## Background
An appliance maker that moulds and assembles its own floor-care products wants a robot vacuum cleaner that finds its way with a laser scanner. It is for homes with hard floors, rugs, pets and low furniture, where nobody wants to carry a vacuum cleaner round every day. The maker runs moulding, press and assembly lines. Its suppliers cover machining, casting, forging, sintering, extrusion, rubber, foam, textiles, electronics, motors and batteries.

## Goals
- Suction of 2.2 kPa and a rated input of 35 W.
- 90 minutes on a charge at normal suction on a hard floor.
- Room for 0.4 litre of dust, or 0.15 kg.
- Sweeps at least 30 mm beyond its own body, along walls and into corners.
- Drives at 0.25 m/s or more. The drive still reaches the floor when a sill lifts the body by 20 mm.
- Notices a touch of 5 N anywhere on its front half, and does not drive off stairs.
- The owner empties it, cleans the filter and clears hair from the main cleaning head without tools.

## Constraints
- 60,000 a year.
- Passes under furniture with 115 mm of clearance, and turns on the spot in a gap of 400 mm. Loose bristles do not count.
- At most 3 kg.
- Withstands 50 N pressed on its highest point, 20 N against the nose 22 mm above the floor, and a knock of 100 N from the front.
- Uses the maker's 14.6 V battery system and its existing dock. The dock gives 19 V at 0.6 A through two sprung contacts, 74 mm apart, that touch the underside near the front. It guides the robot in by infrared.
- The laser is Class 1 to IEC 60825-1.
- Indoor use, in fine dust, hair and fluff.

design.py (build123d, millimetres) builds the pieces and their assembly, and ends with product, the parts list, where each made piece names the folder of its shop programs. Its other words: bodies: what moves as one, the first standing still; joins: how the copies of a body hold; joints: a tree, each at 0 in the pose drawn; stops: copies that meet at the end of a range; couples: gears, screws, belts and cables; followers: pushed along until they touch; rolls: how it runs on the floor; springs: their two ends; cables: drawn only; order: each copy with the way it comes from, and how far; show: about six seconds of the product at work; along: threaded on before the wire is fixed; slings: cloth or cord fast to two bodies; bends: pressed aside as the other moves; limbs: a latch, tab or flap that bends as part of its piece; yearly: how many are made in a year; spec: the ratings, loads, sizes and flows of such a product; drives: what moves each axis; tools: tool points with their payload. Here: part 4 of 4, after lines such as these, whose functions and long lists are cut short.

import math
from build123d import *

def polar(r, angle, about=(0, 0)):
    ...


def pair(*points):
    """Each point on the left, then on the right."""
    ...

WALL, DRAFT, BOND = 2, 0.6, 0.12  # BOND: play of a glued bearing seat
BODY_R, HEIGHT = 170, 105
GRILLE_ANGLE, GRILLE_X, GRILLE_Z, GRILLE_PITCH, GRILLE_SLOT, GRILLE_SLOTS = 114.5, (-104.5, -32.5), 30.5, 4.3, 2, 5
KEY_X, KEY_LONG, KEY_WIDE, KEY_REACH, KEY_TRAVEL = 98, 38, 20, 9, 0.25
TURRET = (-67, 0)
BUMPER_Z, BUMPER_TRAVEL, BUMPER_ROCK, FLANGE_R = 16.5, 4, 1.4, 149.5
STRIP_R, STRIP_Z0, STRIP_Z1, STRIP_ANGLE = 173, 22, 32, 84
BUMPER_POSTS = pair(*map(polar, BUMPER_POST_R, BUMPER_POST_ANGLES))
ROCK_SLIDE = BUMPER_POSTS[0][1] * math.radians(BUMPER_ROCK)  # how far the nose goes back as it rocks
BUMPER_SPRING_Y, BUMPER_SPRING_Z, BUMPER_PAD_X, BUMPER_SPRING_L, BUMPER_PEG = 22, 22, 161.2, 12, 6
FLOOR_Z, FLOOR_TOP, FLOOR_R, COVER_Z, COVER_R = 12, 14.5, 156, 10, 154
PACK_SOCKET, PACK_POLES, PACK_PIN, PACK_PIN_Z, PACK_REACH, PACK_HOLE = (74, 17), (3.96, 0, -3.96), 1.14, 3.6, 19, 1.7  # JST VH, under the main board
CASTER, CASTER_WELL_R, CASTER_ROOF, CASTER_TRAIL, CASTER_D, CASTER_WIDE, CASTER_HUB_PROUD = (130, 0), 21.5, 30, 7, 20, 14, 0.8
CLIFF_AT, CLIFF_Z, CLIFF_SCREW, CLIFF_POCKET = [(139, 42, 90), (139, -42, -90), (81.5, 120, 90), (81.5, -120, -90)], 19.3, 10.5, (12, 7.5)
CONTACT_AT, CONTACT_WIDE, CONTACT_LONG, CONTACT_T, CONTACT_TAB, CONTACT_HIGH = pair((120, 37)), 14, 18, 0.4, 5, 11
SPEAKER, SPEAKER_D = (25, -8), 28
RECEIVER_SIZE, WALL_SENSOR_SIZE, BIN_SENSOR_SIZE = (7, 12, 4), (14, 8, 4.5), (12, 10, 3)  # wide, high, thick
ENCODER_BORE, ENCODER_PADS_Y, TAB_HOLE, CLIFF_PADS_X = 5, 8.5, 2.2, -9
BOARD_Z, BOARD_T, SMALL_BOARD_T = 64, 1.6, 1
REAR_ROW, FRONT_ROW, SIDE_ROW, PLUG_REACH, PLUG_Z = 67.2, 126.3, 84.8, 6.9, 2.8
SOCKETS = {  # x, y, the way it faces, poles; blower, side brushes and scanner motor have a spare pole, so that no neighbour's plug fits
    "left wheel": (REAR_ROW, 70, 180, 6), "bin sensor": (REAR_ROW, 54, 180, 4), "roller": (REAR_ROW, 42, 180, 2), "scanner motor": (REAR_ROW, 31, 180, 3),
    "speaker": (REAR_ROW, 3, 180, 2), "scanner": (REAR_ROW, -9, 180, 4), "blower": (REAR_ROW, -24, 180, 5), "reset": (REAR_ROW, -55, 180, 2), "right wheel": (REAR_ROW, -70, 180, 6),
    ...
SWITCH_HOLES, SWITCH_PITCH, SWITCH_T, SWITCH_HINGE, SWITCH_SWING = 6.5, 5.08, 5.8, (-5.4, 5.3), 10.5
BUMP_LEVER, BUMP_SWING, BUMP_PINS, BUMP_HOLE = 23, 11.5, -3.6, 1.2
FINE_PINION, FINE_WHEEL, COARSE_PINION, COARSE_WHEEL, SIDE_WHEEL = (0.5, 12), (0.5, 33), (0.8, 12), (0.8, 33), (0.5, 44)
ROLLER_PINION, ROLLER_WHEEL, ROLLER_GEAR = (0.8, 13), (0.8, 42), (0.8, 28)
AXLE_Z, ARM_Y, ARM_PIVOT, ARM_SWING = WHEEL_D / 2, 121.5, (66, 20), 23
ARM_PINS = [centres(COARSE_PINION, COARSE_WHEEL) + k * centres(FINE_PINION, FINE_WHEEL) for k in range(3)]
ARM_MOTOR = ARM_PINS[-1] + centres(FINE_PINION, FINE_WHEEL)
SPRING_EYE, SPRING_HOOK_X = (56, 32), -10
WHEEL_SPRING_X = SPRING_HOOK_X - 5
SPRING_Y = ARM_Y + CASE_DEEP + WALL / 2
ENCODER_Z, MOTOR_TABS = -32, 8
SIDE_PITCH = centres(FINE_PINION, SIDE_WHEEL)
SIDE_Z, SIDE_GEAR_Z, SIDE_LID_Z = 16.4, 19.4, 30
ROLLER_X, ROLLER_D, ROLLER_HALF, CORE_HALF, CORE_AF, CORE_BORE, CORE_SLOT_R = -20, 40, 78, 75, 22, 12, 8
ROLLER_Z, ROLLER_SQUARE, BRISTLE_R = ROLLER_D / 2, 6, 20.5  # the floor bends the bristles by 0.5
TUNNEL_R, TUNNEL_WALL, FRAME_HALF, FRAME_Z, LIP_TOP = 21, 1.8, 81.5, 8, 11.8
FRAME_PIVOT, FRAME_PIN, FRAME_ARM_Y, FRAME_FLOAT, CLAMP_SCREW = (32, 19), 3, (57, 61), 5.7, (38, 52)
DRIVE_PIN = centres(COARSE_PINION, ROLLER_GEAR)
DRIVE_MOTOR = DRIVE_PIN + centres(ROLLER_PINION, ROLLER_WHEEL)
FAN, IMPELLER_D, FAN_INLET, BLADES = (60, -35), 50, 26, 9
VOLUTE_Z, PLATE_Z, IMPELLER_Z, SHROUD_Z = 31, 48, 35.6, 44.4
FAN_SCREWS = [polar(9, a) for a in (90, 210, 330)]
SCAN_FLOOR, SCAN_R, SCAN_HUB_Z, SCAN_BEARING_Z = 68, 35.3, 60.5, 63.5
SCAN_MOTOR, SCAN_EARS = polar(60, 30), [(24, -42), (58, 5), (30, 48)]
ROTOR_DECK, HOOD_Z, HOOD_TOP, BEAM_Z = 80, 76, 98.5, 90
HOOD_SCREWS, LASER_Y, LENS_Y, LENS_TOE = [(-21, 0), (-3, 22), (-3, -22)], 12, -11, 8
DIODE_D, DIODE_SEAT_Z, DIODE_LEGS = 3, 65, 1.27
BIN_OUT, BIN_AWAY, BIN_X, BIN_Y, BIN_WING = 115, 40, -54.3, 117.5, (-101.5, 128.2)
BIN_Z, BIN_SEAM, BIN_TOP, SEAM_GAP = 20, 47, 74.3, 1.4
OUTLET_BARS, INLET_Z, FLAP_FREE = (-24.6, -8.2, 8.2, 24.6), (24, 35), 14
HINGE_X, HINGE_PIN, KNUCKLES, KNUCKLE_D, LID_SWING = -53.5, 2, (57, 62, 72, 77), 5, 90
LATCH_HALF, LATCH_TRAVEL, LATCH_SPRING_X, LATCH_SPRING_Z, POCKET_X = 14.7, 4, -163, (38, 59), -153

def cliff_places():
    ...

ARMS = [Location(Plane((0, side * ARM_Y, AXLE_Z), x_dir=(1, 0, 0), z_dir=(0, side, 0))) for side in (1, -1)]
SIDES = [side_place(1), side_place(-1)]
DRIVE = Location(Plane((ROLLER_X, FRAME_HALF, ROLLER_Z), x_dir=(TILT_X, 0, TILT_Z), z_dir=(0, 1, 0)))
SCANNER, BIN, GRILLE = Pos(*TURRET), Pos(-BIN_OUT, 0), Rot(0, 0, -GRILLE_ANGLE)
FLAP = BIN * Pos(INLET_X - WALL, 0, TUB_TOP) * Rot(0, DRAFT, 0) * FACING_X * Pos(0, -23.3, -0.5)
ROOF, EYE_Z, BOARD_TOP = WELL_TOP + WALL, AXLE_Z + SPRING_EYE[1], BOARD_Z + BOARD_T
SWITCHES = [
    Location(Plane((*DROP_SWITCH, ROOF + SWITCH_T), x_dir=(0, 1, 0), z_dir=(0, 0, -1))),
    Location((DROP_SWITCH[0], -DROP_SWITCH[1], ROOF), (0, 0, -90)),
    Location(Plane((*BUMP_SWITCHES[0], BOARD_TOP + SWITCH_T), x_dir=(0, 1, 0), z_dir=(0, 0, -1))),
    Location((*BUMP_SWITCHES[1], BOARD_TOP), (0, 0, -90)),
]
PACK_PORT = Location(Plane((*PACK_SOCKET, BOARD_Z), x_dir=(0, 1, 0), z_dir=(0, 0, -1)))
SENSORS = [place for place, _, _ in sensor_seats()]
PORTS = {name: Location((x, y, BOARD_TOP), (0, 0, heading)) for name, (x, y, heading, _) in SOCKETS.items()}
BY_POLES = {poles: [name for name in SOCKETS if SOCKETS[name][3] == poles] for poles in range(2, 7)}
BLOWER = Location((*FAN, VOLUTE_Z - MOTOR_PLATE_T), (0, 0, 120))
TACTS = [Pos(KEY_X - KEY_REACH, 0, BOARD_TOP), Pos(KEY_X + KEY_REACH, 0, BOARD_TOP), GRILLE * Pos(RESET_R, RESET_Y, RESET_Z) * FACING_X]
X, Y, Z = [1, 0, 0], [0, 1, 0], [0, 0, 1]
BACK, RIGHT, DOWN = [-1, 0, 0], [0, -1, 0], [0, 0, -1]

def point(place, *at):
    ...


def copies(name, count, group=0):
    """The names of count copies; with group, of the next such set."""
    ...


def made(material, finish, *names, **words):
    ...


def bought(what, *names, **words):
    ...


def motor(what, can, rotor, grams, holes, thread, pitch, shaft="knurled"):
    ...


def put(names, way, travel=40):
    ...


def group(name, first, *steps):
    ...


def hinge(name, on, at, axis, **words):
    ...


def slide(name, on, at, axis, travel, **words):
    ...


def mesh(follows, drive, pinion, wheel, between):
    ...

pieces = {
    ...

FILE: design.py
    **made("FR4", "green", "Main board", "Encoder board", "Cliff board"),
    **bought("TAPPING 2.9x9.5", "Side drive screw", "Clamp screw", "Drive case screw", "Scanner screw", "Board screw", "Blower screw"),
    **bought("TAPPING 2.9x13", "Shell screw"),
    **bought("TAPPING 2.2x9.5", "Cap screw", "Bumper screw", "Case screw", "Side lid screw", "Brush screw", "Drive cover screw", "Divider screw", "Port screw", "Motor plate screw"),
    **bought("TAPPING 2.2x6.5", "Hood screw", "Scanner board screw", "Cliff screw", "Retainer screw"),
    **bought("countersunk tapping screw ISO 7050 ST2.9 x 9.5", "Cover screw", material="steel", finish="zinc steel", grams=0.4, threads=[{"male": True, "d": 2.9, "pitch": -1.1, "from": [0, 0, -1.3], "to": [0, 0, -9.5]}]),
    # the motor screws carry a thread-locking patch
    **bought("ISO7045 M2x5", "Side motor screw", "Scanner motor screw"),
    **bought("ISO7045 M2.5x5", "Roller motor screw"), **bought("ISO7045 M2.5x4", "Blower motor screw"),
    **bought("ISO7045 M3x5", "Wheel motor screw"),
    # the gears' pins are trapped between blind holes of case and cover
    **bought("ISO2338 2x14", "Side pin"), **bought("ISO2338 2x18", "Gear pin"), **bought("ISO2338 3x14", "Drive pin"), **bought("ISO2338 2.5x18", "Caster pin"),
    **{name: {"bought": f"knurled pin {size}", "material": "steel", "finish": "zinc steel", "grams": grams} for name, size, grams in (
        ("Hinge pin", "2 x 20", 0.5), ("Idle pin", "3 x 10", 0.6), ("Frame pin", "3 x 14", 0.8), ("Arm pin", "4 x 32", 3.2))},
    **bought("BEARING 686", "Wheel bearing inner", "Wheel bearing outer"), **bought("BEARING 683", "Idle bearing inner", "Idle bearing outer"),
    **bought("BEARING 6801", "Drive bearing inner", "Drive bearing outer"), **bought("BEARING 6804", "Scanner bearing inner", "Scanner bearing outer"),
    **bought("ISO7089 M4", "Caster washer"), **bought("DIN6799 3.2", "Caster clip"), **bought("MAGNET 6x3", "Magnet"),
    **motor("brushed DC motor 370, 12 V, 5600 rpm, 25 mN m at stall, with rear shaft", "Wheel motor", "Wheel rotor", (36, 15), pair((0, 8.5)), 3, 0.5),
    **motor("brushed DC motor 300, 12 V, 8500 rpm, 4 mN m at stall", "Side motor", "Side rotor", (16, 6), pair((0, 8.5)), 2, 0.4),
    **motor("brushed DC motor 300, 6 V, 5000 rpm", "Scanner motor", "Scanner motor rotor", (16, 6), pair((0, 8.5)), 2, 0.4),
    **motor("brushed DC motor 385, 12 V, 9500 rpm, 55 mN m at stall", "Roller motor", "Roller rotor", (53, 23), pair((0, 8)), 2.5, 0.45),
    **motor("brushless blower motor with ball bearings and driver board, 14.4 V 28 W, 24000 rpm", "Blower motor", "Blower rotor", (42, 16), FAN_SCREWS, 2.5, 0.45, "ground"),
    **bought("knurled brass moulding insert 5 x 7, press bore for a 3 mm shaft", "Impeller bush", material="brass", finish="brass", grams=0.7),
    **bought("eight-pole ferrite encoder magnet 10 x 2 x 2", "Encoder magnet", material="ferrite", finish="#333333 plastic", grams=0.7),
    **bought("lithium-ion pack, 4 x 18650, 14.6 V 2600 mAh, 10 A, with protection board, thermistor and lead", "Battery", material="lithium cells", finish="#1c7fd6 plastic", grams=200),
    **bought("JST VH side-entry header, 3 poles, 10 A", "Battery socket", material="PA66", finish="white plastic", grams=1.2),
    **bought("JST VH plug with crimped contacts, 3 poles, 10 A", "Battery plug", material="PA66", finish="white plastic", grams=1.2),
    **bought("cable tie 2.5 x 100", "Cable tie", material="PA66", finish="white plastic", grams=0.2, flexible=True),
    **bought("large washer ISO 7093 M3", "Blower washer", material="steel", finish="zinc steel", grams=0.35),
    **bought("subminiature microswitch with lever, 13 x 6, 3 A", "Switch", material="PBT", finish="black plastic", grams=0.5),
    **bought("subminiature microswitch with lever, 13 x 6, 3 A", "Switch lever", material="stainless steel 301", finish="stainless steel", grams=0.1),
    **{f"{side} bump {part}": {"bought": f"subminiature microswitch with long lever and {side.lower()}-angled pins, 13 x 6, 3 A", "material": material, "finish": finish, "grams": grams}
       for side in ("Left", "Right") for part, material, finish, grams in (("switch", "PBT", "black plastic", 0.5), ("lever", "stainless steel 301", "stainless steel", 0.2))},
    **bought("SMD tact switch, 6 mm square, 7 high, 1.6 N, 24 V 50 mA", "Tact switch", "Tact stem", material="PBT", finish="black plastic", grams=0.15),
    **bought("nylon bristle tuft, 57 long", "Tuft", material="nylon bristles", finish="#2b2620 plastic", grams=0.8, flexible=True),
    **bought("nylon bristle strip, 150 x 12.5", "Bristle strip", material="nylon bristles", finish="#b02a24 plastic", grams=3.5, flexible=True),
    **bought("pleated EPA E11 filter pack 134 x 48 x 10", "Filter pleats", material="synthetic filter paper", finish="white", grams=12),
    **bought("laser module 780 nm, 3 V 3 mW, 6 x 17", "Laser", material="brass", finish="brass", grams=3),
    **bought("line camera module with lens, range processor and drivers for laser and data LED, 5 V 0.7 W", "Line camera", material="FR4", finish="#1d3b24 plastic", grams=9),
    **bought("infrared LED 3 mm, 940 nm, 1.3 V 20 mA", "Data LED", material="epoxy", finish="clear", grams=0.1),
    **bought("PIN photodiode 3 mm, 940 nm, 5 V", "Data photodiode", material="epoxy", finish="black plastic", grams=0.1),
    **bought("air-cored power coil 10.5 x 6.5, 5 V 1 W", "Sending coil", material="copper", finish="copper", grams=2),
    **bought("air-cored power coil 16 x 5, 5 V 1 W", "Receiving coil", material="copper", finish="copper", grams=2.5),
    **bought("scanner interface module with coil driver, photodiode amplifier and slotted light barrier, 5 V 1.2 W", "Scanner board", material="FR4", finish="green", grams=4),
    **bought("round drive belt 1.5 mm, endless, 225 long", "Belt", material="polyurethane", finish="black rubber", grams=0.5, flexible=True),
    **bought("infrared receiver module 38 kHz, 3.3 V", "Dock receiver", material="epoxy", finish="black plastic", grams=0.6),
    **{f"Socket {poles}P": {"bought": f"JST PH side-entry header, {poles} poles, 2 A", "material": "PA9T", "finish": "#e9e2cf plastic", "grams": 0.1 * poles} for poles in BY_POLES},
    **{f"Plug {poles}P": {"bought": f"JST PH plug with crimped contacts, {poles} poles, 2 A", "material": "PA66", "finish": "white plastic", "grams": 0.06 * poles} for poles in BY_POLES},
    **bought("infrared wall sensor module, 3.3 V", "Wall sensor", material="epoxy", finish="black plastic", grams=1),
    **bought("Hall switch module, 3.3 V, omnipolar, 1.5 mT", "Bin sensor", material="FR4", finish="green", grams=0.6),
    **bought("voice loudspeaker, 28 across, 8 ohm, 2 W", "Speaker", material="steel", finish="zinc steel", grams=5.5),
}

port_names = {name: f"{poles}P-{n}" for poles, names in BY_POLES.items() for n, name in enumerate(names, 1)}
bodies = {
    "body": ["Chassis-1"],
    "bumper": ["Bumper-1", "Bumper window-1", "Lower bumper-1", "Soft strip-1", *copies("Bumper screw", 4)],
    "caster": ["Caster fork-1", "Caster pin-1", "Caster stem-1", "Caster washer-1", "Caster clip-1"],
    "caster roller": ["Caster roller-1"],
    "brush frame": ["Brush frame-1", "Brush guard-1", "Floor lip-1", *copies("Frame pin", 2), "Drive case-1", "Drive cover-1", *copies("Drive case screw", 2), *copies("Drive cover screw", 3), "Roller motor-1", *copies("Roller motor screw", 2), "Drive pin-1", "Drive bearing outer-1", "Idle bearing outer-1", "Bearing cap-1"],
    "roller": ["Roller core-1", *copies("Roller blade", 3), *copies("Bristle strip", 3), "Drive end-1", "Idle end-1", "Idle pin-1", "Idle bearing inner-1", "Roller gear-1", "Drive bearing inner-1", "Felt washer-3"],
    "roller cluster": ["Roller cluster-1"],
    "roller motor": ["Roller rotor-1", "Roller pinion-1"],
    "blower": ["Blower rotor-1", "Impeller bush-1", "Impeller-1", "Shroud-1"],
    "scanner": ["Scanner rotor-1", "Scanner hood-1", *copies("Hood screw", 3), "Laser-1", "Line camera-1", "Receiving coil-1", "Data LED-1", "Scanner bearing inner-1"],
    "scanner motor": ["Scanner motor rotor-1", "Scanner pulley-1"],
    "bin": ["Bin tub-1", "Inlet flap-1", *copies("Hinge pin", 2), *copies("Magnet", 2)],
    "bin lid": ["Bin lid-1", "Bin divider-1", *copies("Divider screw", 4), "Bin gasket-1", "Latch spring-1", "Filter frame-1", "Filter pleats-1", "Filter foam-1", "Filter gasket-1", *copies("Magnet", 2, 1), "Magnet-5"],
    "bin latch": ["Bin latch-1"],
    "power key": ["Key-1", "Tact stem-1"],
    "home key": ["Key-2", "Tact stem-2"],
    "reset key": ["Tact stem-3"],
}
joints = [
    {"name": "bumper", "type": "turn-slide", "on": "body", "moves": "bumper", "at": [BUMPER_POSTS[0][0], 0, BUMPER_SPRING_Z], "axis": BACK, "about": Z,
     "range": {"slide": [0, BUMPER_TRAVEL], "turn": [-BUMPER_ROCK, BUMPER_ROCK]}, "after": {"bumper.slide": ROCK_SLIDE}},
    hinge("caster", "body", [*CASTER, CASTER_ROOF], Z),
    hinge("caster roller", "caster", [CASTER[0] - CASTER_TRAIL, 0, CASTER_D / 2], Y),
    hinge("brush frame", "body", [FRAME_PIVOT[0], 0, FRAME_PIVOT[1]], Y, range=[0, FRAME_FLOAT]),
    hinge("roller", "brush frame", [ROLLER_X, 0, ROLLER_Z], Y),
    hinge("roller cluster", "brush frame", point(DRIVE, DRIVE_PIN, 0, 10), Y),
    hinge("roller motor", "brush frame", point(DRIVE, DRIVE_MOTOR, 0, 0), Y),
    hinge("blower", "body", [*FAN, VOLUTE_Z], DOWN),
    hinge("scanner", "body", [*TURRET, SCAN_BEARING_Z], Z),
    hinge("scanner motor", "body", point(SCANNER, *SCAN_MOTOR, SCAN_FLOOR), Z),
    {**slide("bin", "body", point(BIN, BIN_X, 0, BIN_Z), X, BIN_OUT, comes_out=True, holds_by="hand", after={"bin latch": LATCH_TRAVEL}), "range": [-BIN_AWAY, BIN_OUT]},
    hinge("bin lid", "bin", point(BIN, HINGE_X, 0, BIN_SEAM), Y, range=[0, LID_SWING], holds_by="hand", after={"bin": -BIN_AWAY}),  # the hand holds it open, two pairs of magnets keep it shut
    slide("bin latch", "bin lid", point(BIN, LATCH_SPRING_X, 0, LATCH_SPRING_Z[1]), DOWN, LATCH_TRAVEL),
    *[slide(name, "body", point(place, 0, 0, 7), [a - b for a, b in zip(point(place, 0, 0, 0), point(place, 0, 0, 1))], KEY_TRAVEL, holds_by=[f"Tact switch-{n}", f"Tact stem-{n}"]) for n, (name, place) in enumerate(zip(("power key", "home key", "reset key"), TACTS), 1)],
]
stops = [
    {"joint": "bumper.slide", "at": 0, "between": ["Lower bumper-1", "Chassis-1"]}, {"joint": "bumper.slide", "at": BUMPER_TRAVEL, "between": ["Bumper-1", "Top shell-1"]},
    {"joint": "brush frame", "at": 0, "between": ["Brush frame-1", "Chassis-1"]}, {"joint": "brush frame", "at": FRAME_FLOAT, "between": ["Brush frame-1", "Duct plate-1"]},
    {"joint": "bin", "at": BIN_OUT, "between": ["Bin tub-1", "Chassis-1"]},
    {"joint": "bin lid", "at": LID_SWING, "between": ["Bin lid-1", "Bin tub-1"]},
    {"joint": "bin latch", "at": 0, "between": ["Bin latch-1", "Bin lid-1"]}, {"joint": "bin latch", "at": LATCH_TRAVEL, "between": ["Bin latch-1", "Bin divider-1"]},
]
couples = [
    mesh("roller cluster", "roller", COARSE_PINION, ROLLER_GEAR, ["Roller cluster-1", "Roller gear-1"]),
    mesh("roller motor", "roller cluster", ROLLER_PINION, ROLLER_WHEEL, ["Roller pinion-1", "Roller cluster-1"]),
    {"follows": "scanner motor", "drive": "scanner", "between": ["Scanner pulley-1", "Scanner rotor-1"], "belt": "Belt-1"},
]
drives = [
    {"joint": "roller", "by": ["Roller motor-1", "Roller rotor-1"], "rated": 0.05, "peak": 0.15, "speed": 6600},
    {"joint": "blower", "by": ["Blower motor-1", "Blower rotor-1"], "rated": 0.009, "peak": 0.015, "speed": 132000},
    {"joint": "scanner", "by": ["Scanner motor-1", "Scanner motor rotor-1"], "rated": 0.003, "peak": 0.008, "speed": 1800},
]
springs = [
    *[{"copy": f"Bumper spring-{n}", "from": ["body", [BUMPER_PAD_X - BUMPER_SPRING_L, y, BUMPER_SPRING_Z]], "to": ["bumper", [BUMPER_PAD_X, y, BUMPER_SPRING_Z]]} for n, y in ((1, BUMPER_SPRING_Y), (2, -BUMPER_SPRING_Y))],
    {"copy": "Latch spring-1", "from": ["bin lid", point(BIN, LATCH_SPRING_X, 0, LATCH_SPRING_Z[0])], "to": ["bin latch", point(BIN, LATCH_SPRING_X, 0, LATCH_SPRING_Z[1])]},
]
joins = [
    *[[a, b, "glue"] for a, b in (
        ("Top panel-1", "Top shell-1"), ("Front window-1", "Top shell-1"), ("Bumper window-1", "Bumper-1"), ("Soft strip-1", "Lower bumper-1"), ("Battery pad-1", "Battery door-1"),
        ("Charging plate-1", "Bottom cover-1"), ("Charging plate-2", "Bottom cover-1"), ("Floor lip-1", "Brush guard-1"), ("Throat bellows-1", "Throat port-1"), ("Throat gasket-1", "Throat port-1"), ("Suction gasket-1", "Suction duct-1"), ("Drive end-1", "Roller core-1"), ("Idle end-1", "Roller core-1"),
        ("Drive bearing outer-1", "Drive case-1"), ("Scanner bearing outer-1", "Scanner base-1"), ("Scanner bearing inner-1", "Scanner rotor-1"),
        ("Laser-1", "Scanner rotor-1"), ("Line camera-1", "Scanner rotor-1"), ("Receiving coil-1", "Scanner rotor-1"), ("Sending coil-1", "Scanner base-1"), ("Data LED-1", "Scanner rotor-1"), ("Data photodiode-1", "Scanner base-1"),
        ("Exhaust foam-1", "Exhaust box-1"), ("Exhaust foam-2", "Exhaust foam-1"), ("Tact switch-3", "Duct plate-1"),
        ("Bin gasket-1", "Bin divider-1"), ("Filter pleats-1", "Filter frame-1"), ("Filter gasket-1", "Filter frame-1"), ("Filter foam-1", "Filter pleats-1"), ("Inlet flap-1", "Bin tub-1"),
        ("Magnet-1", "Bin tub-1"), ("Magnet-2", "Bin tub-1"), ("Magnet-3", "Bin divider-1"), ("Magnet-4", "Bin divider-1"), ("Magnet-5", "Bin divider-1"))],
    *[[a, "Roller core-1", "glue"] for a in copies("Roller blade", 3) + copies("Bristle strip", 3)],
    *[[a, "Chassis-1", "glue"] for a in [*copies("Cliff window", 4), "Speaker-1"]],
    *[[a, "Chassis-1", "press"] for a in [*copies("Dock receiver", 2), "Wall sensor-1", "Bin sensor-1", *copies("Switch", 2)]],
    *[[a, b, "press"] for a, b in (
        ("Caster stem-1", "Caster fork-1"), ("Frame pin-1", "Brush frame-1"), ("Frame pin-2", "Brush frame-1"),
        ("Drive bearing inner-1", "Roller gear-1"), ("Idle bearing outer-1", "Bearing cap-1"), ("Idle bearing inner-1", "Idle pin-1"), ("Idle pin-1", "Idle end-1"),
        ("Roller pinion-1", "Roller rotor-1"), ("Impeller bush-1", "Blower rotor-1"), ("Scanner pulley-1", "Scanner motor rotor-1"),
        ("Hinge pin-1", "Bin tub-1"), ("Hinge pin-2", "Bin tub-1"))],
    *[[a, "Duct plate-1", "weld"] for a in ("Volute-1", "Suction duct-1", "Exhaust duct-1", "Exhaust box-1")], ["Shroud-1", "Impeller-1", "weld"],  # ultrasonic; the energy directors are left out
    *[[a, "Main board-1", "solder"] for a in ("Left bump switch-1", "Right bump switch-1", "Tact switch-1", "Tact switch-2", "Battery socket-1")],
    ["Impeller-1", "Impeller bush-1", "overmould"], ["Battery plug-1", "Battery socket-1", "press"],
    *[join for name in port_names.values() for join in ([f"Socket {name}", "Main board-1", "solder"], [f"Plug {name}", f"Socket {name}", "press"])],  # plugs hold by their contacts' springs and a friction lock
    ["Brush guard-1", "Brush frame-1", "snap"], ["Filter frame-1", "Bin divider-1", "snap"], ["Caster clip-1", "Caster stem-1", "snap"], ["Caster pin-1", "Caster fork-1", "snap"],
]
followers, modules = [], []

for k, (name, side) in enumerate((("left", 1), ("right", -1))):
    n, arm, unit, out, inward = k + 1, ARMS[k], SIDES[k], [0, side, 0], [0, -side, 0]
    case, cover, plate = (f"{name.title()} {what}-1" for what in ("gear case", "gear cover", "wheel plate"))
    inner, outer = copies("Wheel bearing inner", 2, k), copies("Wheel bearing outer", 2, k)
    gears = [f"Last cluster-{n}", *copies("Wheel cluster", 2, k)[::-1], f"Motor pinion-{n}"]
    train = [f"{name} wheel", *(f"{name} wheel gear {stage}" for stage in (3, 2, 1)), f"{name} wheel motor"]
    side_gears = [*copies("Side cluster", 2, k)[::-1], f"Motor pinion-{n + 2}"]
    side_train = [f"{name} side brush", *(f"{name} brush gear {stage}" for stage in (2, 1)), f"{name} brush motor"]
    bodies |= {
        f"{name} arm": [case, cover, *copies("Case screw", 3, k), f"Wheel motor-{n}", *copies("Wheel motor screw", 2, k), f"Encoder board-{n}", f"Cable tie-{n}", *copies("Gear pin", 3, k), *outer],
        train[0]: [f"Wheel hub-{n}", f"Tyre-{n}", f"Axle-{n}", f"Output gear-{n}", *inner],
        **{body: [gear] for body, gear in zip(train[1:] + side_train[1:], gears + side_gears)},
        side_train[0]: [f"Side brush-{n}", f"Side output-{n}", *copies("Tuft", 3, k), f"Brush screw-{n}", f"Felt washer-{n}"],
        f"{name} drop switch": [f"Switch lever-{n}"],
        f"{name} bump switch": [f"{name.title()} bump lever-1"],
    }
    bodies[train[-1]] += [f"Wheel rotor-{n}", f"Encoder magnet-{n}"]
    bodies[side_train[-1]] += [f"Side rotor-{n}"]
    joints += [
        hinge(f"{name} arm", "body", [ARM_PIVOT[0], side * ARM_Y, ARM_PIVOT[1]], RIGHT, range=[0, ARM_SWING], lifted=True),
        *[hinge(body, f"{name} arm", point(arm, x, 0, 0), Y) for body, x in zip(train, (0, *ARM_PINS, ARM_MOTOR))],
        *[hinge(body, "body", point(unit, stage * SIDE_PITCH, 0, SIDE_GEAR_Z), [0, 0, -side]) for stage, body in enumerate(side_train)],
        hinge(f"{name} drop switch", "body", point(SWITCHES[k], *SWITCH_HINGE, SWITCH_T / 2), [0, 0, side], range=[0, SWITCH_SWING]),
        hinge(f"{name} bump switch", "body", point(SWITCHES[k + 2], *SWITCH_HINGE, SWITCH_T / 2), [0, 0, side], range=[0, BUMP_SWING]),
    ]
    stops += [{"joint": f"{name} arm", "at": 0, "between": [case, "Chassis-1"]}, {"joint": f"{name} arm", "at": ARM_SWING, "between": [case, plate]}]
    couples += [mesh(train[s + 1], train[s], FINE_PINION, FINE_WHEEL, [gears[s], ([f"Output gear-{n}"] + gears)[s]]) for s in range(4)]
    couples += [mesh(side_train[s + 1], side_train[s], FINE_PINION, SIDE_WHEEL, [side_gears[s], ([f"Side output-{n}"] + side_gears)[s]]) for s in range(3)]
    followers += [{"joint": f"{name} drop switch", "between": [f"Switch lever-{n}", cover], "toward": -1}, {"joint": f"{name} bump switch", "between": [f"{name.title()} bump lever-1", "Bumper-1"], "toward": -1}]
    drives += [
        {"joint": train[0], "by": [f"Wheel motor-{n}", f"Wheel rotor-{n}"], "rated": 0.15, "peak": 0.6, "speed": 490},
        {"joint": side_train[0], "by": [f"Side motor-{n}", f"Side rotor-{n}"], "rated": 0.03, "peak": 0.1, "speed": 900},
    ]
    springs += [{"copy": f"Wheel spring-{n}", "from": ["body", [WHEEL_SPRING_X, side * SPRING_Y, EYE_Z]], "to": [f"{name} arm", [SPRING_EYE[0], side * SPRING_Y, EYE_Z]]}]
    joins += [[a, case, "press"] for a in outer] + [[a, f"Axle-{n}", "press"] for a in inner + [f"Output gear-{n}"]]
    joins += [[a, f"Wheel rotor-{n}", "press"] for a in (f"Motor pinion-{n}", f"Encoder magnet-{n}")] + [[f"Cable tie-{n}", f"Encoder board-{n}", "tie"]]
    joins += [[f"Arm pin-{n}", plate, "press"], [side_gears[-1], f"Side rotor-{n}", "press"], [f"Tyre-{n}", f"Wheel hub-{n}", "overmould"], [f"Encoder board-{n}", f"Wheel motor-{n}", "solder"]]
    joins += [[a, f"Side brush-{n}", "glue"] for a in copies("Tuft", 3, k)]
    modules += [
        group(f"{name} wheel", f"Wheel hub-{n}", put(f"Tyre-{n}", inward), put(f"Axle-{n}", inward)),  # the tyre is moulded on, not pushed on
        # a tube through the empty seat backs the first bearing's inner ring as the axle goes in; the second bearing is pressed on by both rings at once
        group(f"{name} wheel module", case, put([inner[0], outer[0]], inward), put(f"@{name} wheel", inward), put([inner[1], outer[1]], out), put([f"Wheel motor-{n}", f"Wheel rotor-{n}"], inward), put(copies("Wheel motor screw", 2, k), out),
              put(f"Encoder board-{n}", inward), {"put": [f"Cable tie-{n}"], "in_place": "tied"}, put(f"Encoder magnet-{n}", inward), put(copies("Gear pin", 3, k), out), *[put(gear, out) for gear in gears[::-1]],
              put(f"Output gear-{n}", out), put(cover, out), put(copies("Case screw", 3, k), out), put(plate, DOWN), put(f"Arm pin-{n}", out)),
        group(f"{name} brush motor", f"Side lid-{n}", put([f"Side motor-{n}", f"Side rotor-{n}"], Z), put(copies("Side motor screw", 2, k), DOWN), put(side_gears[-1], DOWN)),
        group(f"{name} brush drive", f"Side case-{n}", put(copies("Side pin", 2, k), Z), put(f"Side output-{n}", Z), *[put(gear, Z) for gear in side_gears[:2]], put(f"@{name} brush motor", Z), put(copies("Side lid screw", 2, k), Z)),
        group(f"{name} side brush", f"Side brush-{n}", put(copies("Tuft", 3, k), Z)),
    ]

order = [
    *modules,
    group("caster roller", "Caster roller-1", put("Caster pin-1", Y)),
    group("caster", "Caster fork-1", put("Caster stem-1", DOWN), put("@caster roller", DOWN), put("Caster washer-1", Z)),
    group("bearing cap", "Bearing cap-1", put(["Idle bearing inner-1", "Idle bearing outer-1"], Y)),
    group("roller", "Roller core-1", put(copies("Roller blade", 3) + copies("Bristle strip", 3), Y, 160), put("Drive end-1", Y), put("Idle end-1", RIGHT), put("Idle pin-1", RIGHT), put("@bearing cap", RIGHT), put("Felt washer-3", Y)),
    group("roller drive", "Drive case-1", put(["Drive bearing inner-1", "Drive bearing outer-1"], Y), put("Roller gear-1", Y), put("Drive pin-1", Y), put(["Roller motor-1", "Roller rotor-1"], RIGHT), put(copies("Roller motor screw", 2), Y), put("Roller pinion-1", Y)),
    group("guard", "Brush guard-1", put("Floor lip-1", BACK)),
    group("brush module", "Brush frame-1", put("Frame pin-1", Y), put("Frame pin-2", RIGHT), put("@roller", DOWN, 60), put("@roller drive", Y, 60), put(copies("Drive case screw", 2), Y), put("Roller cluster-1", Y), put("Drive cover-1", Y),
          put(copies("Drive cover screw", 3), Y), put("Throat bellows-1", BACK), put("Throat port-1", BACK), put("Throat gasket-1", BACK)),
    group("impeller", "Impeller bush-1", put("Impeller-1", Z), put("Shroud-1", Z)),  # the impeller is moulded on, not pushed on
    group("blower motor", "Motor plate-1", put(["Blower motor-1", "Blower rotor-1"], DOWN), put(copies("Blower motor screw", 3), Z)),
    group("exhaust box", "Exhaust box-1", put("Exhaust foam-1", Z), put("Exhaust foam-2", Z)),
    group("blower", "Volute-1", put("@blower motor", DOWN), put(copies("Motor plate screw", 3), DOWN), put("@impeller", Z), put("Duct plate-1", Z), put("Suction duct-1", Z), put("Exhaust duct-1", Z), put("@exhaust box", DOWN),
          put("Suction gasket-1", BACK), put(["Tact switch-3", "Tact stem-3"], Z)),
    group("scanner head", "Scanner rotor-1", put("Receiving coil-1", DOWN), put("Data LED-1", Z), put(["Laser-1", "Line camera-1"], Z), put("Scanner hood-1", Z), put(copies("Hood screw", 3), Z)),
    group("scanner", "Scanner base-1", put("Sending coil-1", Z), put("Data photodiode-1", DOWN), put(["Scanner bearing inner-1", "Scanner bearing outer-1"], Z), put(["Scanner motor-1", "Scanner motor rotor-1"], DOWN), put(copies("Scanner motor screw", 2), Z), put("Scanner pulley-1", Z),
          put("Scanner board-1", DOWN), put(copies("Scanner board screw", 2), DOWN), put("@scanner head", Z), {"put": ["Belt-1"], "in_place": "wound"}),
    group("top", "Top shell-1", put("Turret cap-1", Z), put(copies("Cap screw", 3), DOWN, 80), put("@scanner", DOWN, 90), put(copies("Scanner screw", 3), DOWN, 80), put(copies("Key", 2), DOWN, 80),
          put("Key retainer-1", DOWN, 80), put(copies("Retainer screw", 2), DOWN, 80)),
    group("main board", "Main board-1", *[put([f"Tact switch-{n}", f"Tact stem-{n}"], Z) for n in (1, 2)], *[put([f"{side} bump switch-1", f"{side} bump lever-1"], Z) for side in ("Left", "Right")],
          put([f"Socket {name}" for name in port_names.values()], Z), put("Battery socket-1", DOWN)),
    group("upper bumper", "Bumper-1", put("Bumper window-1", DOWN, 60)),
    group("lower bumper", "Lower bumper-1", put("Soft strip-1", X)),
    group("bottom cover", "Bottom cover-1", put(copies("Charging plate", 2), DOWN)),
    group("door", "Battery door-1", put("Battery pad-1", Z)),
    group("filter", "Filter frame-1", put("Filter pleats-1", DOWN), put("Filter foam-1", DOWN), put("Filter gasket-1", Z)),
    group("divider", "Bin divider-1", put(copies("Magnet", 2, 1), DOWN), put("Magnet-5", Z), put("Latch spring-1", Z)),
    group("lid", "Bin lid-1", put("Bin latch-1", DOWN), put("@divider", DOWN), put(copies("Divider screw", 4), DOWN), put("Bin gasket-1", DOWN), put("@filter", DOWN)),
    group("bin", "Bin tub-1", put(copies("Magnet", 2), Z), put("Inlet flap-1", Z), put("@lid", Z), put("Hinge pin-1", Y), put("Hinge pin-2", RIGHT)),
    {"put": ["Chassis-1"]},
    put("@caster", DOWN), put("Caster clip-1", BACK, 8), put(copies("Cliff window", 4), DOWN), put("@bottom cover", DOWN), put(copies("Cover screw", 4, 2), DOWN),
    put([*copies("Cliff board", 4), *copies("Dock receiver", 2), "Wall sensor-1", "Bin sensor-1", "Speaker-1"], Z, 70), put(copies("Cliff screw", 4), Z, 70),
    put("@left wheel module", DOWN, 80), put("@right wheel module", DOWN, 80), put([f"Cover screw-{n}" for n in range(3, 9)], DOWN),
    *[put([f"Switch-{n}", f"Switch lever-{n}"], Z) for n in (1, 2)], put(copies("Wheel spring", 2), Z),
    put("@left brush drive", Z, 80), put("@right brush drive", Z, 80), put(copies("Side drive screw", 4), Z, 60),
    put("@brush module", Z, 80), put(copies("Pivot clamp", 2), Z, 70), put(copies("Clamp screw", 2), Z, 70), put(copies("Port screw", 2), Z, 70),
    put(copies("Rubber mount", 3), Z), put("@blower", Z, 70), put(copies("Rubber mount", 3, 1), Z), put(copies("Blower washer", 3), Z), put(copies("Blower screw", 3), Z),
    put("@main board", Z), put(copies("Board screw", 5), Z),
    *[put([f"Plug {port_names[name]}" for name in SOCKETS if SOCKETS[name][2] == heading], way, 6) for heading, way in ((180, BACK), (0, X), (90, Y), (-90, RIGHT))],
    put("@top", Z, 80), put(copies("Shell screw", 6), DOWN, 70), put("Top panel-1", Z), put("Front window-1", Z),
    put("@upper bumper", Z, 90), put(copies("Bumper spring", 2), X), put("@lower bumper", DOWN, 70), put(copies("Bumper screw", 4), DOWN, 70),
    put("Battery plug-1", Y, 8), put("Battery-1", DOWN, 50), put("@door", DOWN), put(copies("Cover screw", 2), DOWN), put("@guard", DOWN),
    put(copies("Felt washer", 2), DOWN), put("@left side brush", DOWN), put("@right side brush", DOWN), put(copies("Brush screw", 2), DOWN),
    put("@bin", BACK),
]


def cable(d, colour, corners, on="body", to=None):
    """Straight runs between corners, joined by bends of 3.5 diameters. With to, all after the first bend hangs free to that body."""
    corners = [Vector(p) for p in corners]
    ways = [(b - a).normalized() for a, b in zip(corners, corners[1:])]
    through = [(on, corners[0], ways[0])]
    for corner, a, b in zip(corners[1:], ways, ways[1:]):
        reach = 3.5 * d * math.tan(math.radians(a.get_angle(b)) / 2)
        through += [(on, corner - a * reach, a), (on, corner + b * reach, b)]
    through = [*(through[:3] if to else through), (to or on, corners[-1], ways[-1])]
    return {"d": d, "finish": f"{colour} plastic", "through": [[body, [round(v, 2) for v in p], [round(v, 3) for v in way]] for body, p, way in through]}


def loom(port, d, colour, lead, corners, end, to=None, beside=0, gather=1, on_edge=False):
    """From the back of a plug, lead out, then round the corners to its terminal. On edge, the wires of a loom lie over each other."""
    wired = PORTS[port] * Pos(0, -(SOCKETS[port][3] % 2))  # the last pole of an odd plug is spare
    start, first = (point(wired, PLUG_REACH + x, y, PLUG_Z) for x, y in ((0, beside), (lead, gather * beside)))
    shift = Vector(0, 0, gather * beside) if on_edge else Vector(first) - Vector(point(wired, PLUG_REACH + lead, 0, PLUG_Z))
    return cable(d, colour, [start, first, *(Vector(p) + shift for p in corners), end], to=to)


def leads(port, lead, corners, ends, to=None, on_edge=False):
    """A black and a red wire, side by side; the red one is on pole 1."""
    return [loom(port, 1.2, colour, lead, corners, end, to, beside, on_edge=on_edge) for colour, beside, end in zip(("black", "red"), (0.7, -0.7), ends)]


def ribbon(port, d, colours, lead, corners, ends, to=None, on_edge=False):
    """A wire from each pole of a plug, gathered side by side, to its own terminal."""
    return [loom(port, d, colour, lead, corners, end, to, 2 * n + 1 - len(ends), d / 2, on_edge) for n, (colour, end) in enumerate(zip(colours, ends))]


def tied(wires, high):
    """The wires come straight down to their terminals from this height, under a cable tie."""
    for wire in wires:
        body, (x, y, z), _ = wire["through"].pop()
        wire["through"] += [[body, [x, y, z + high], DOWN], [body, [x, y, z], DOWN]]
    return wires


def on_side(side, *points):
    return [(x, side * y, z) for x, y, z in points]


# Rails: VBAT 14.6 V (12 to 16.8) from the pack, by AWG 16 wires, a 10 A plug and an 8 A fuse. VSYS is VBAT behind the main switch, a MOSFET
#   that the power key turns on and the processor holds or lets go; off, the pack gives under 0.05 mA.
#   DOCK 19 V, 0.6 A from the charging plates feeds a charger chip that needs no processor: precharge, 0.59 A, 16.76 V, end by current, stop on the thermistor.
#   5 V, 2 A from a step-down converter, fed by VSYS or DOCK through diodes, so that a flat robot wakes on its dock; 3.3 V, 0.8 A from a regulator.
# Wheel motors: a DRV8871 each on VSYS, limited to 0.7 A, which is 0.6 N m at the wheel; their Hall encoders on 3.3 V; six wires each.
# Roller motor: a DRV8870 on VSYS, limited to 1.8 A, which is 0.15 N m. Side brush motors (0.4 A at most): a low-side MOSFET with flyback diode and shunt each; two wires each.
# Blower: VSYS, 1.9 A at most, its own driver; four wires with PWM and tacho. Scanner motor: MOSFET on 5 V, 0.2 A; two wires.
# Scanner head: switched 5 V, 0.25 A through the coils, and by four wires from the scanner board to the mapping computer.
# Cliff, wall and bin sensors and dock receivers: 3.3 V, to processor inputs; four wires or a sheathed loom each. Speaker: class D amplifier on 5 V; two wires.
# Drop switches and reset key: to processor inputs, two wires each; the bump switches and keys stand on the main board.
# There is no stop button and no brake: the power key, a dropped wheel, a cliff or a bump stops the drives, and the wheel drivers short their motors.
SHEATH, FOUR, SIX = "grey", ("red", "yellow", "white", "black"), ("red", "orange", "yellow", "white", "blue", "black")
cables = [
    # the pack's lead lies in a loop, long enough to be plugged in with the pack out of its bay
    *[cable(d, colour, [point(PACK_PORT, PACK_REACH, pole, PACK_PIN_Z), (PACK_SOCKET[0] + pole, y, BOARD_Z - PACK_PIN_Z), (x, y, BOARD_Z - PACK_PIN_Z), (x, 26, BOARD_Z - PACK_PIN_Z), (x, 26, z)])
      for pole, (d, colour, x, y, z) in zip(PACK_POLES, ((2.4, "red", 48.6, 66, 48.3), (1.4, "white", 50.8, 63.5, 50.2), (2.4, "black", 53, 61, 51.1)))],
    *ribbon("blower", 1, FOUR, 10, [(37, -3, 64), (35, 2, 50), (39, 0, 25)], [point(BLOWER, 19.5, y, -9.7) for y in (-3, -1, 1, 3)]),
    # both of the scanner's looms have service loops and are 200 long: they are plugged in with the top shell held 150 above its seat
    *ribbon("scanner", 0.8, FOUR, 6, [(46, -12, 71.5), (42, -46, 71.5), (28, -46, 70), (24, -12, 68), (10, -12, 66), (6, -42, 64), (-8, -42, 63), (-12, -1, 62)], [point(SCANNER, 38, y, 61.6) for y in (2, 0, -2, -4)], on_edge=True),
    *leads("scanner motor", 6, [(50, 36, 72), (46, 68, 72), (34, 68, 72), (30, 30, 71), (18, 30, 66), (14, 60, 60), (2, 60, 58), (4, 24, 51), (-11, 29, 49)], [point(SCANNER, *polar(r, 30, SCAN_MOTOR), SCAN_FLOOR - 14.8) for r in (MOTOR_TABS, -MOTOR_TABS)], on_edge=True),
    loom("bin sensor", 2, SHEATH, 30, [(-30, 85, 66), (-47.5, 91, 66)], point(SENSORS[3], 1.5, 0, BIN_SENSOR_SIZE[1])),
    loom("wall sensor", 2, SHEATH, 13, [(65, -141, 62), (46, -149, 56)], point(SENSORS[2], 2.25, 0, WALL_SENSOR_SIZE[1])),
    *leads("roller", 17, [(28, 27, 54), (17, 27, 41)], [point(DRIVE, DRIVE_MOTOR + x, 0, -41.8) for x in (-MOTOR_TABS, MOTOR_TABS)], "brush frame"),
    *leads("speaker", 20, [(28, 3, 54), (25, 1, 26)], [(SPEAKER[0] + x, SPEAKER[1] + 9, FLOOR_TOP + 2.6) for x in (-1.5, 1.5)]),
    *leads("reset", 4, [(46, -77, 59), (-7, -82, 57), (-35, -101, 57), (-33, -126, 60), (-34, -153, 60), (-54, -152, 62), (-65, -143, 65)], [point(TACTS[2], x, 4.5, 0.3) for x in (2.25, -2.25)]),
]
for colour, s in (("red", 0.4), ("black", -0.4)):
    cables += [
        cable(0.7, colour, [point(SCANNER, *p) for p in ((s, 5.6, 63), (s, 5.6, 59.8), (s, 21 - s, 59.8), (12, 20 - s, 62.4), (19.5, 15 - s, 62.65))]),  # sending coil
        cable(0.7, colour, [point(SCANNER, *p) for p in ((s, -6.8, 68.5), (s, -6.8, 86 - s), (3.3, -6.8, 86 - s))], "scanner"),  # receiving coil
        cable(0.7, colour, [point(SCANNER, x, math.copysign(DIODE_LEGS, s), z) for x, z in ((0, ROTOR_DECK + 3.5), (0, ROTOR_DECK + 7), (2.6, ROTOR_DECK + 7))], "scanner"),  # data LED
        cable(0.7, colour, [point(SCANNER, *p) for p in ((0, math.copysign(DIODE_LEGS, s), DIODE_SEAT_Z - 3.5), (s, math.copysign(DIODE_LEGS, s) - 0.6, 59.8), (s, s - 21, 59.8), (12, s - 20, 62.4), (19.5, s - 15, 62.65))]),
        cable(0.7, colour, [point(SCANNER, x, y, BEAM_Z + s) for x, y in ((2.5, 0), (-2, 0), (-2, LASER_Y), (6, LASER_Y))], "scanner"),  # laser
    ]
for k, (name, side) in enumerate((("left", 1), ("right", -1))):
    brush_tabs = [point(SIDES[k], 3 * SIDE_PITCH - side * x, 0, SIDE_LID_Z + WALL + 14.8) for x in (MOTOR_TABS, -MOTOR_TABS)]
    cliff_pads = [[point(cliff_places()[n], CLIFF_PADS_X, y, CLIFF_Z + SMALL_BOARD_T) for y in (3, 1, -1, -3)] for n in (k, k + 2)]
    encoder_pads = [point(ARMS[k], ARM_MOTOR + side * x, -ENCODER_PADS_Y * side, ENCODER_Z - SMALL_BOARD_T - 0.45) for x in range(-5, 6, 2)]
    cables += [
        *tied(ribbon(f"{name} wheel", 0.9, SIX, 7, on_side(side, (43, 80, 65), (40, 84, 52)), encoder_pads, f"{name} arm"), 7),  # the loop is 12 longer than drawn, for the arm's drop
        *ribbon(f"{name} front cliff", 0.8, FOUR, 8, on_side(side, (140, 34, 40)), cliff_pads[0]),
        *ribbon(f"{name} cliff", 0.8, FOUR, 8, on_side(side, (83, 110, 43)), cliff_pads[1]),
        loom(f"{name} receiver", 2, SHEATH, 5, on_side(side, (146, 15, 60), (146, 9, 54)), point(SENSORS[k], 2, 0, RECEIVER_SIZE[1])),
        loom("dock", 1.2, ("black", "red")[k], 5, on_side(side, (136, 20, 44), (123, 25, 31)), (CONTACT_AT[k][0], CONTACT_AT[k][1] - side * (CONTACT_LONG / 2 + 0.6), COVER_Z + CONTACT_HIGH - CONTACT_T), beside=side),
        *leads(f"{name} brush", 7, on_side(side, (115, 90, 57), (113, 72, 55)), brush_tabs),
        *leads(f"{name} drop", 11, on_side(side, (44, 125, 67), (27, 130, 64)), [point(SWITCHES[k], x, -4, 0.4 * k) for x in (-SWITCH_PITCH, 0)]),
    ]

RUNNING = (("roller", 1080), ("left side brush", 720), ("right side brush", 720), ("scanner", 1080), ("blower", 2160))

product = {
    "name": "Robot vacuum cleaner with laser scanner",
    "yearly": 60000,
    "pieces": pieces,
    "bodies": bodies,
    "joins": joins,
    "joints": joints,
    "stops": stops,
    "couples": couples,
    "followers": followers,
    "drives": drives,
    "springs": springs,
    "bends": [["Suction gasket-1", "Bin lid-1"], ["Throat gasket-1", "Bin tub-1"]],
    "slings": [["Throat bellows-1", "body", "brush frame"]],
    "limbs": [{"name": "inlet flap", "of": "Inlet flap-1", "box": [[-50, -1, -1], [50, FLAP_FREE, 1]], "at": point(FLAP, 0, FLAP_FREE, 0), "axis": Y, "range": [0, 50]}],
    "rolls": {"along": X, "wheels": [["left wheel", "Tyre-1"], ["right wheel", "Tyre-2"], ["caster roller", "Caster roller-1"]]},
    "tools": [{"on": "Chassis-1", "at": [-100, 0, BIN_Z], "payload_kg": 0.15}],  # the dust lies in the bin, which rests here on the chassis
    "cables": cables,
    "order": order,
    "show": [
        {"move": {"bin latch": LATCH_TRAVEL}, "seconds": 0.3},
        {"move": {"bin": BIN_OUT}, "seconds": 1},
        {"move": {"bin latch": 0, "power key": KEY_TRAVEL}, "seconds": 0.3},
        {"move": {"power key": 0, "roll": 300, **dict(RUNNING)}, "seconds": 3, "steady": True},
        {"move": {"bumper.slide": BUMPER_TRAVEL, "brush frame": FRAME_FLOAT / 2}, "seconds": 0.3},
        {"move": {"bumper.slide": ROCK_SLIDE, "bumper.turn": BUMPER_ROCK}, "seconds": 0.3},
        {"move": {"bumper.slide": 0, "bumper.turn": 0, "brush frame": 0, "roll": 180, **{name: 1.5 * turn for name, turn in RUNNING}}, "seconds": 1.5, "steady": True},
    ],
    "spec": {
        "size": [None, 2 * BODY_R, HEIGHT], "grams": 2700, "volts": 14.6, "watts": 35, "run_hours": 1.5,
        "flows": [{"of": "air", "bar": 0.022, "in": [ROLLER_X - 15, 0, FRAME_Z + 1], "out": point(GRILLE, BODY_R - 1.5, 0, GRILLE_Z + 2 * GRILLE_PITCH), "open": {"bin": BIN_OUT, "inlet flap": 50}, "bore": 1.5}],
        "loads": [{"on": "Turret cap-1", "newtons": 50, "way": DOWN, "at": [*TURRET, HEIGHT]}, {"on": "Lower bumper-1", "newtons": 20, "way": BACK, "at": [BODY_R, 0, STRIP_Z0]}, {"joint": "bumper.slide", "newtons": 100}],
    },
}
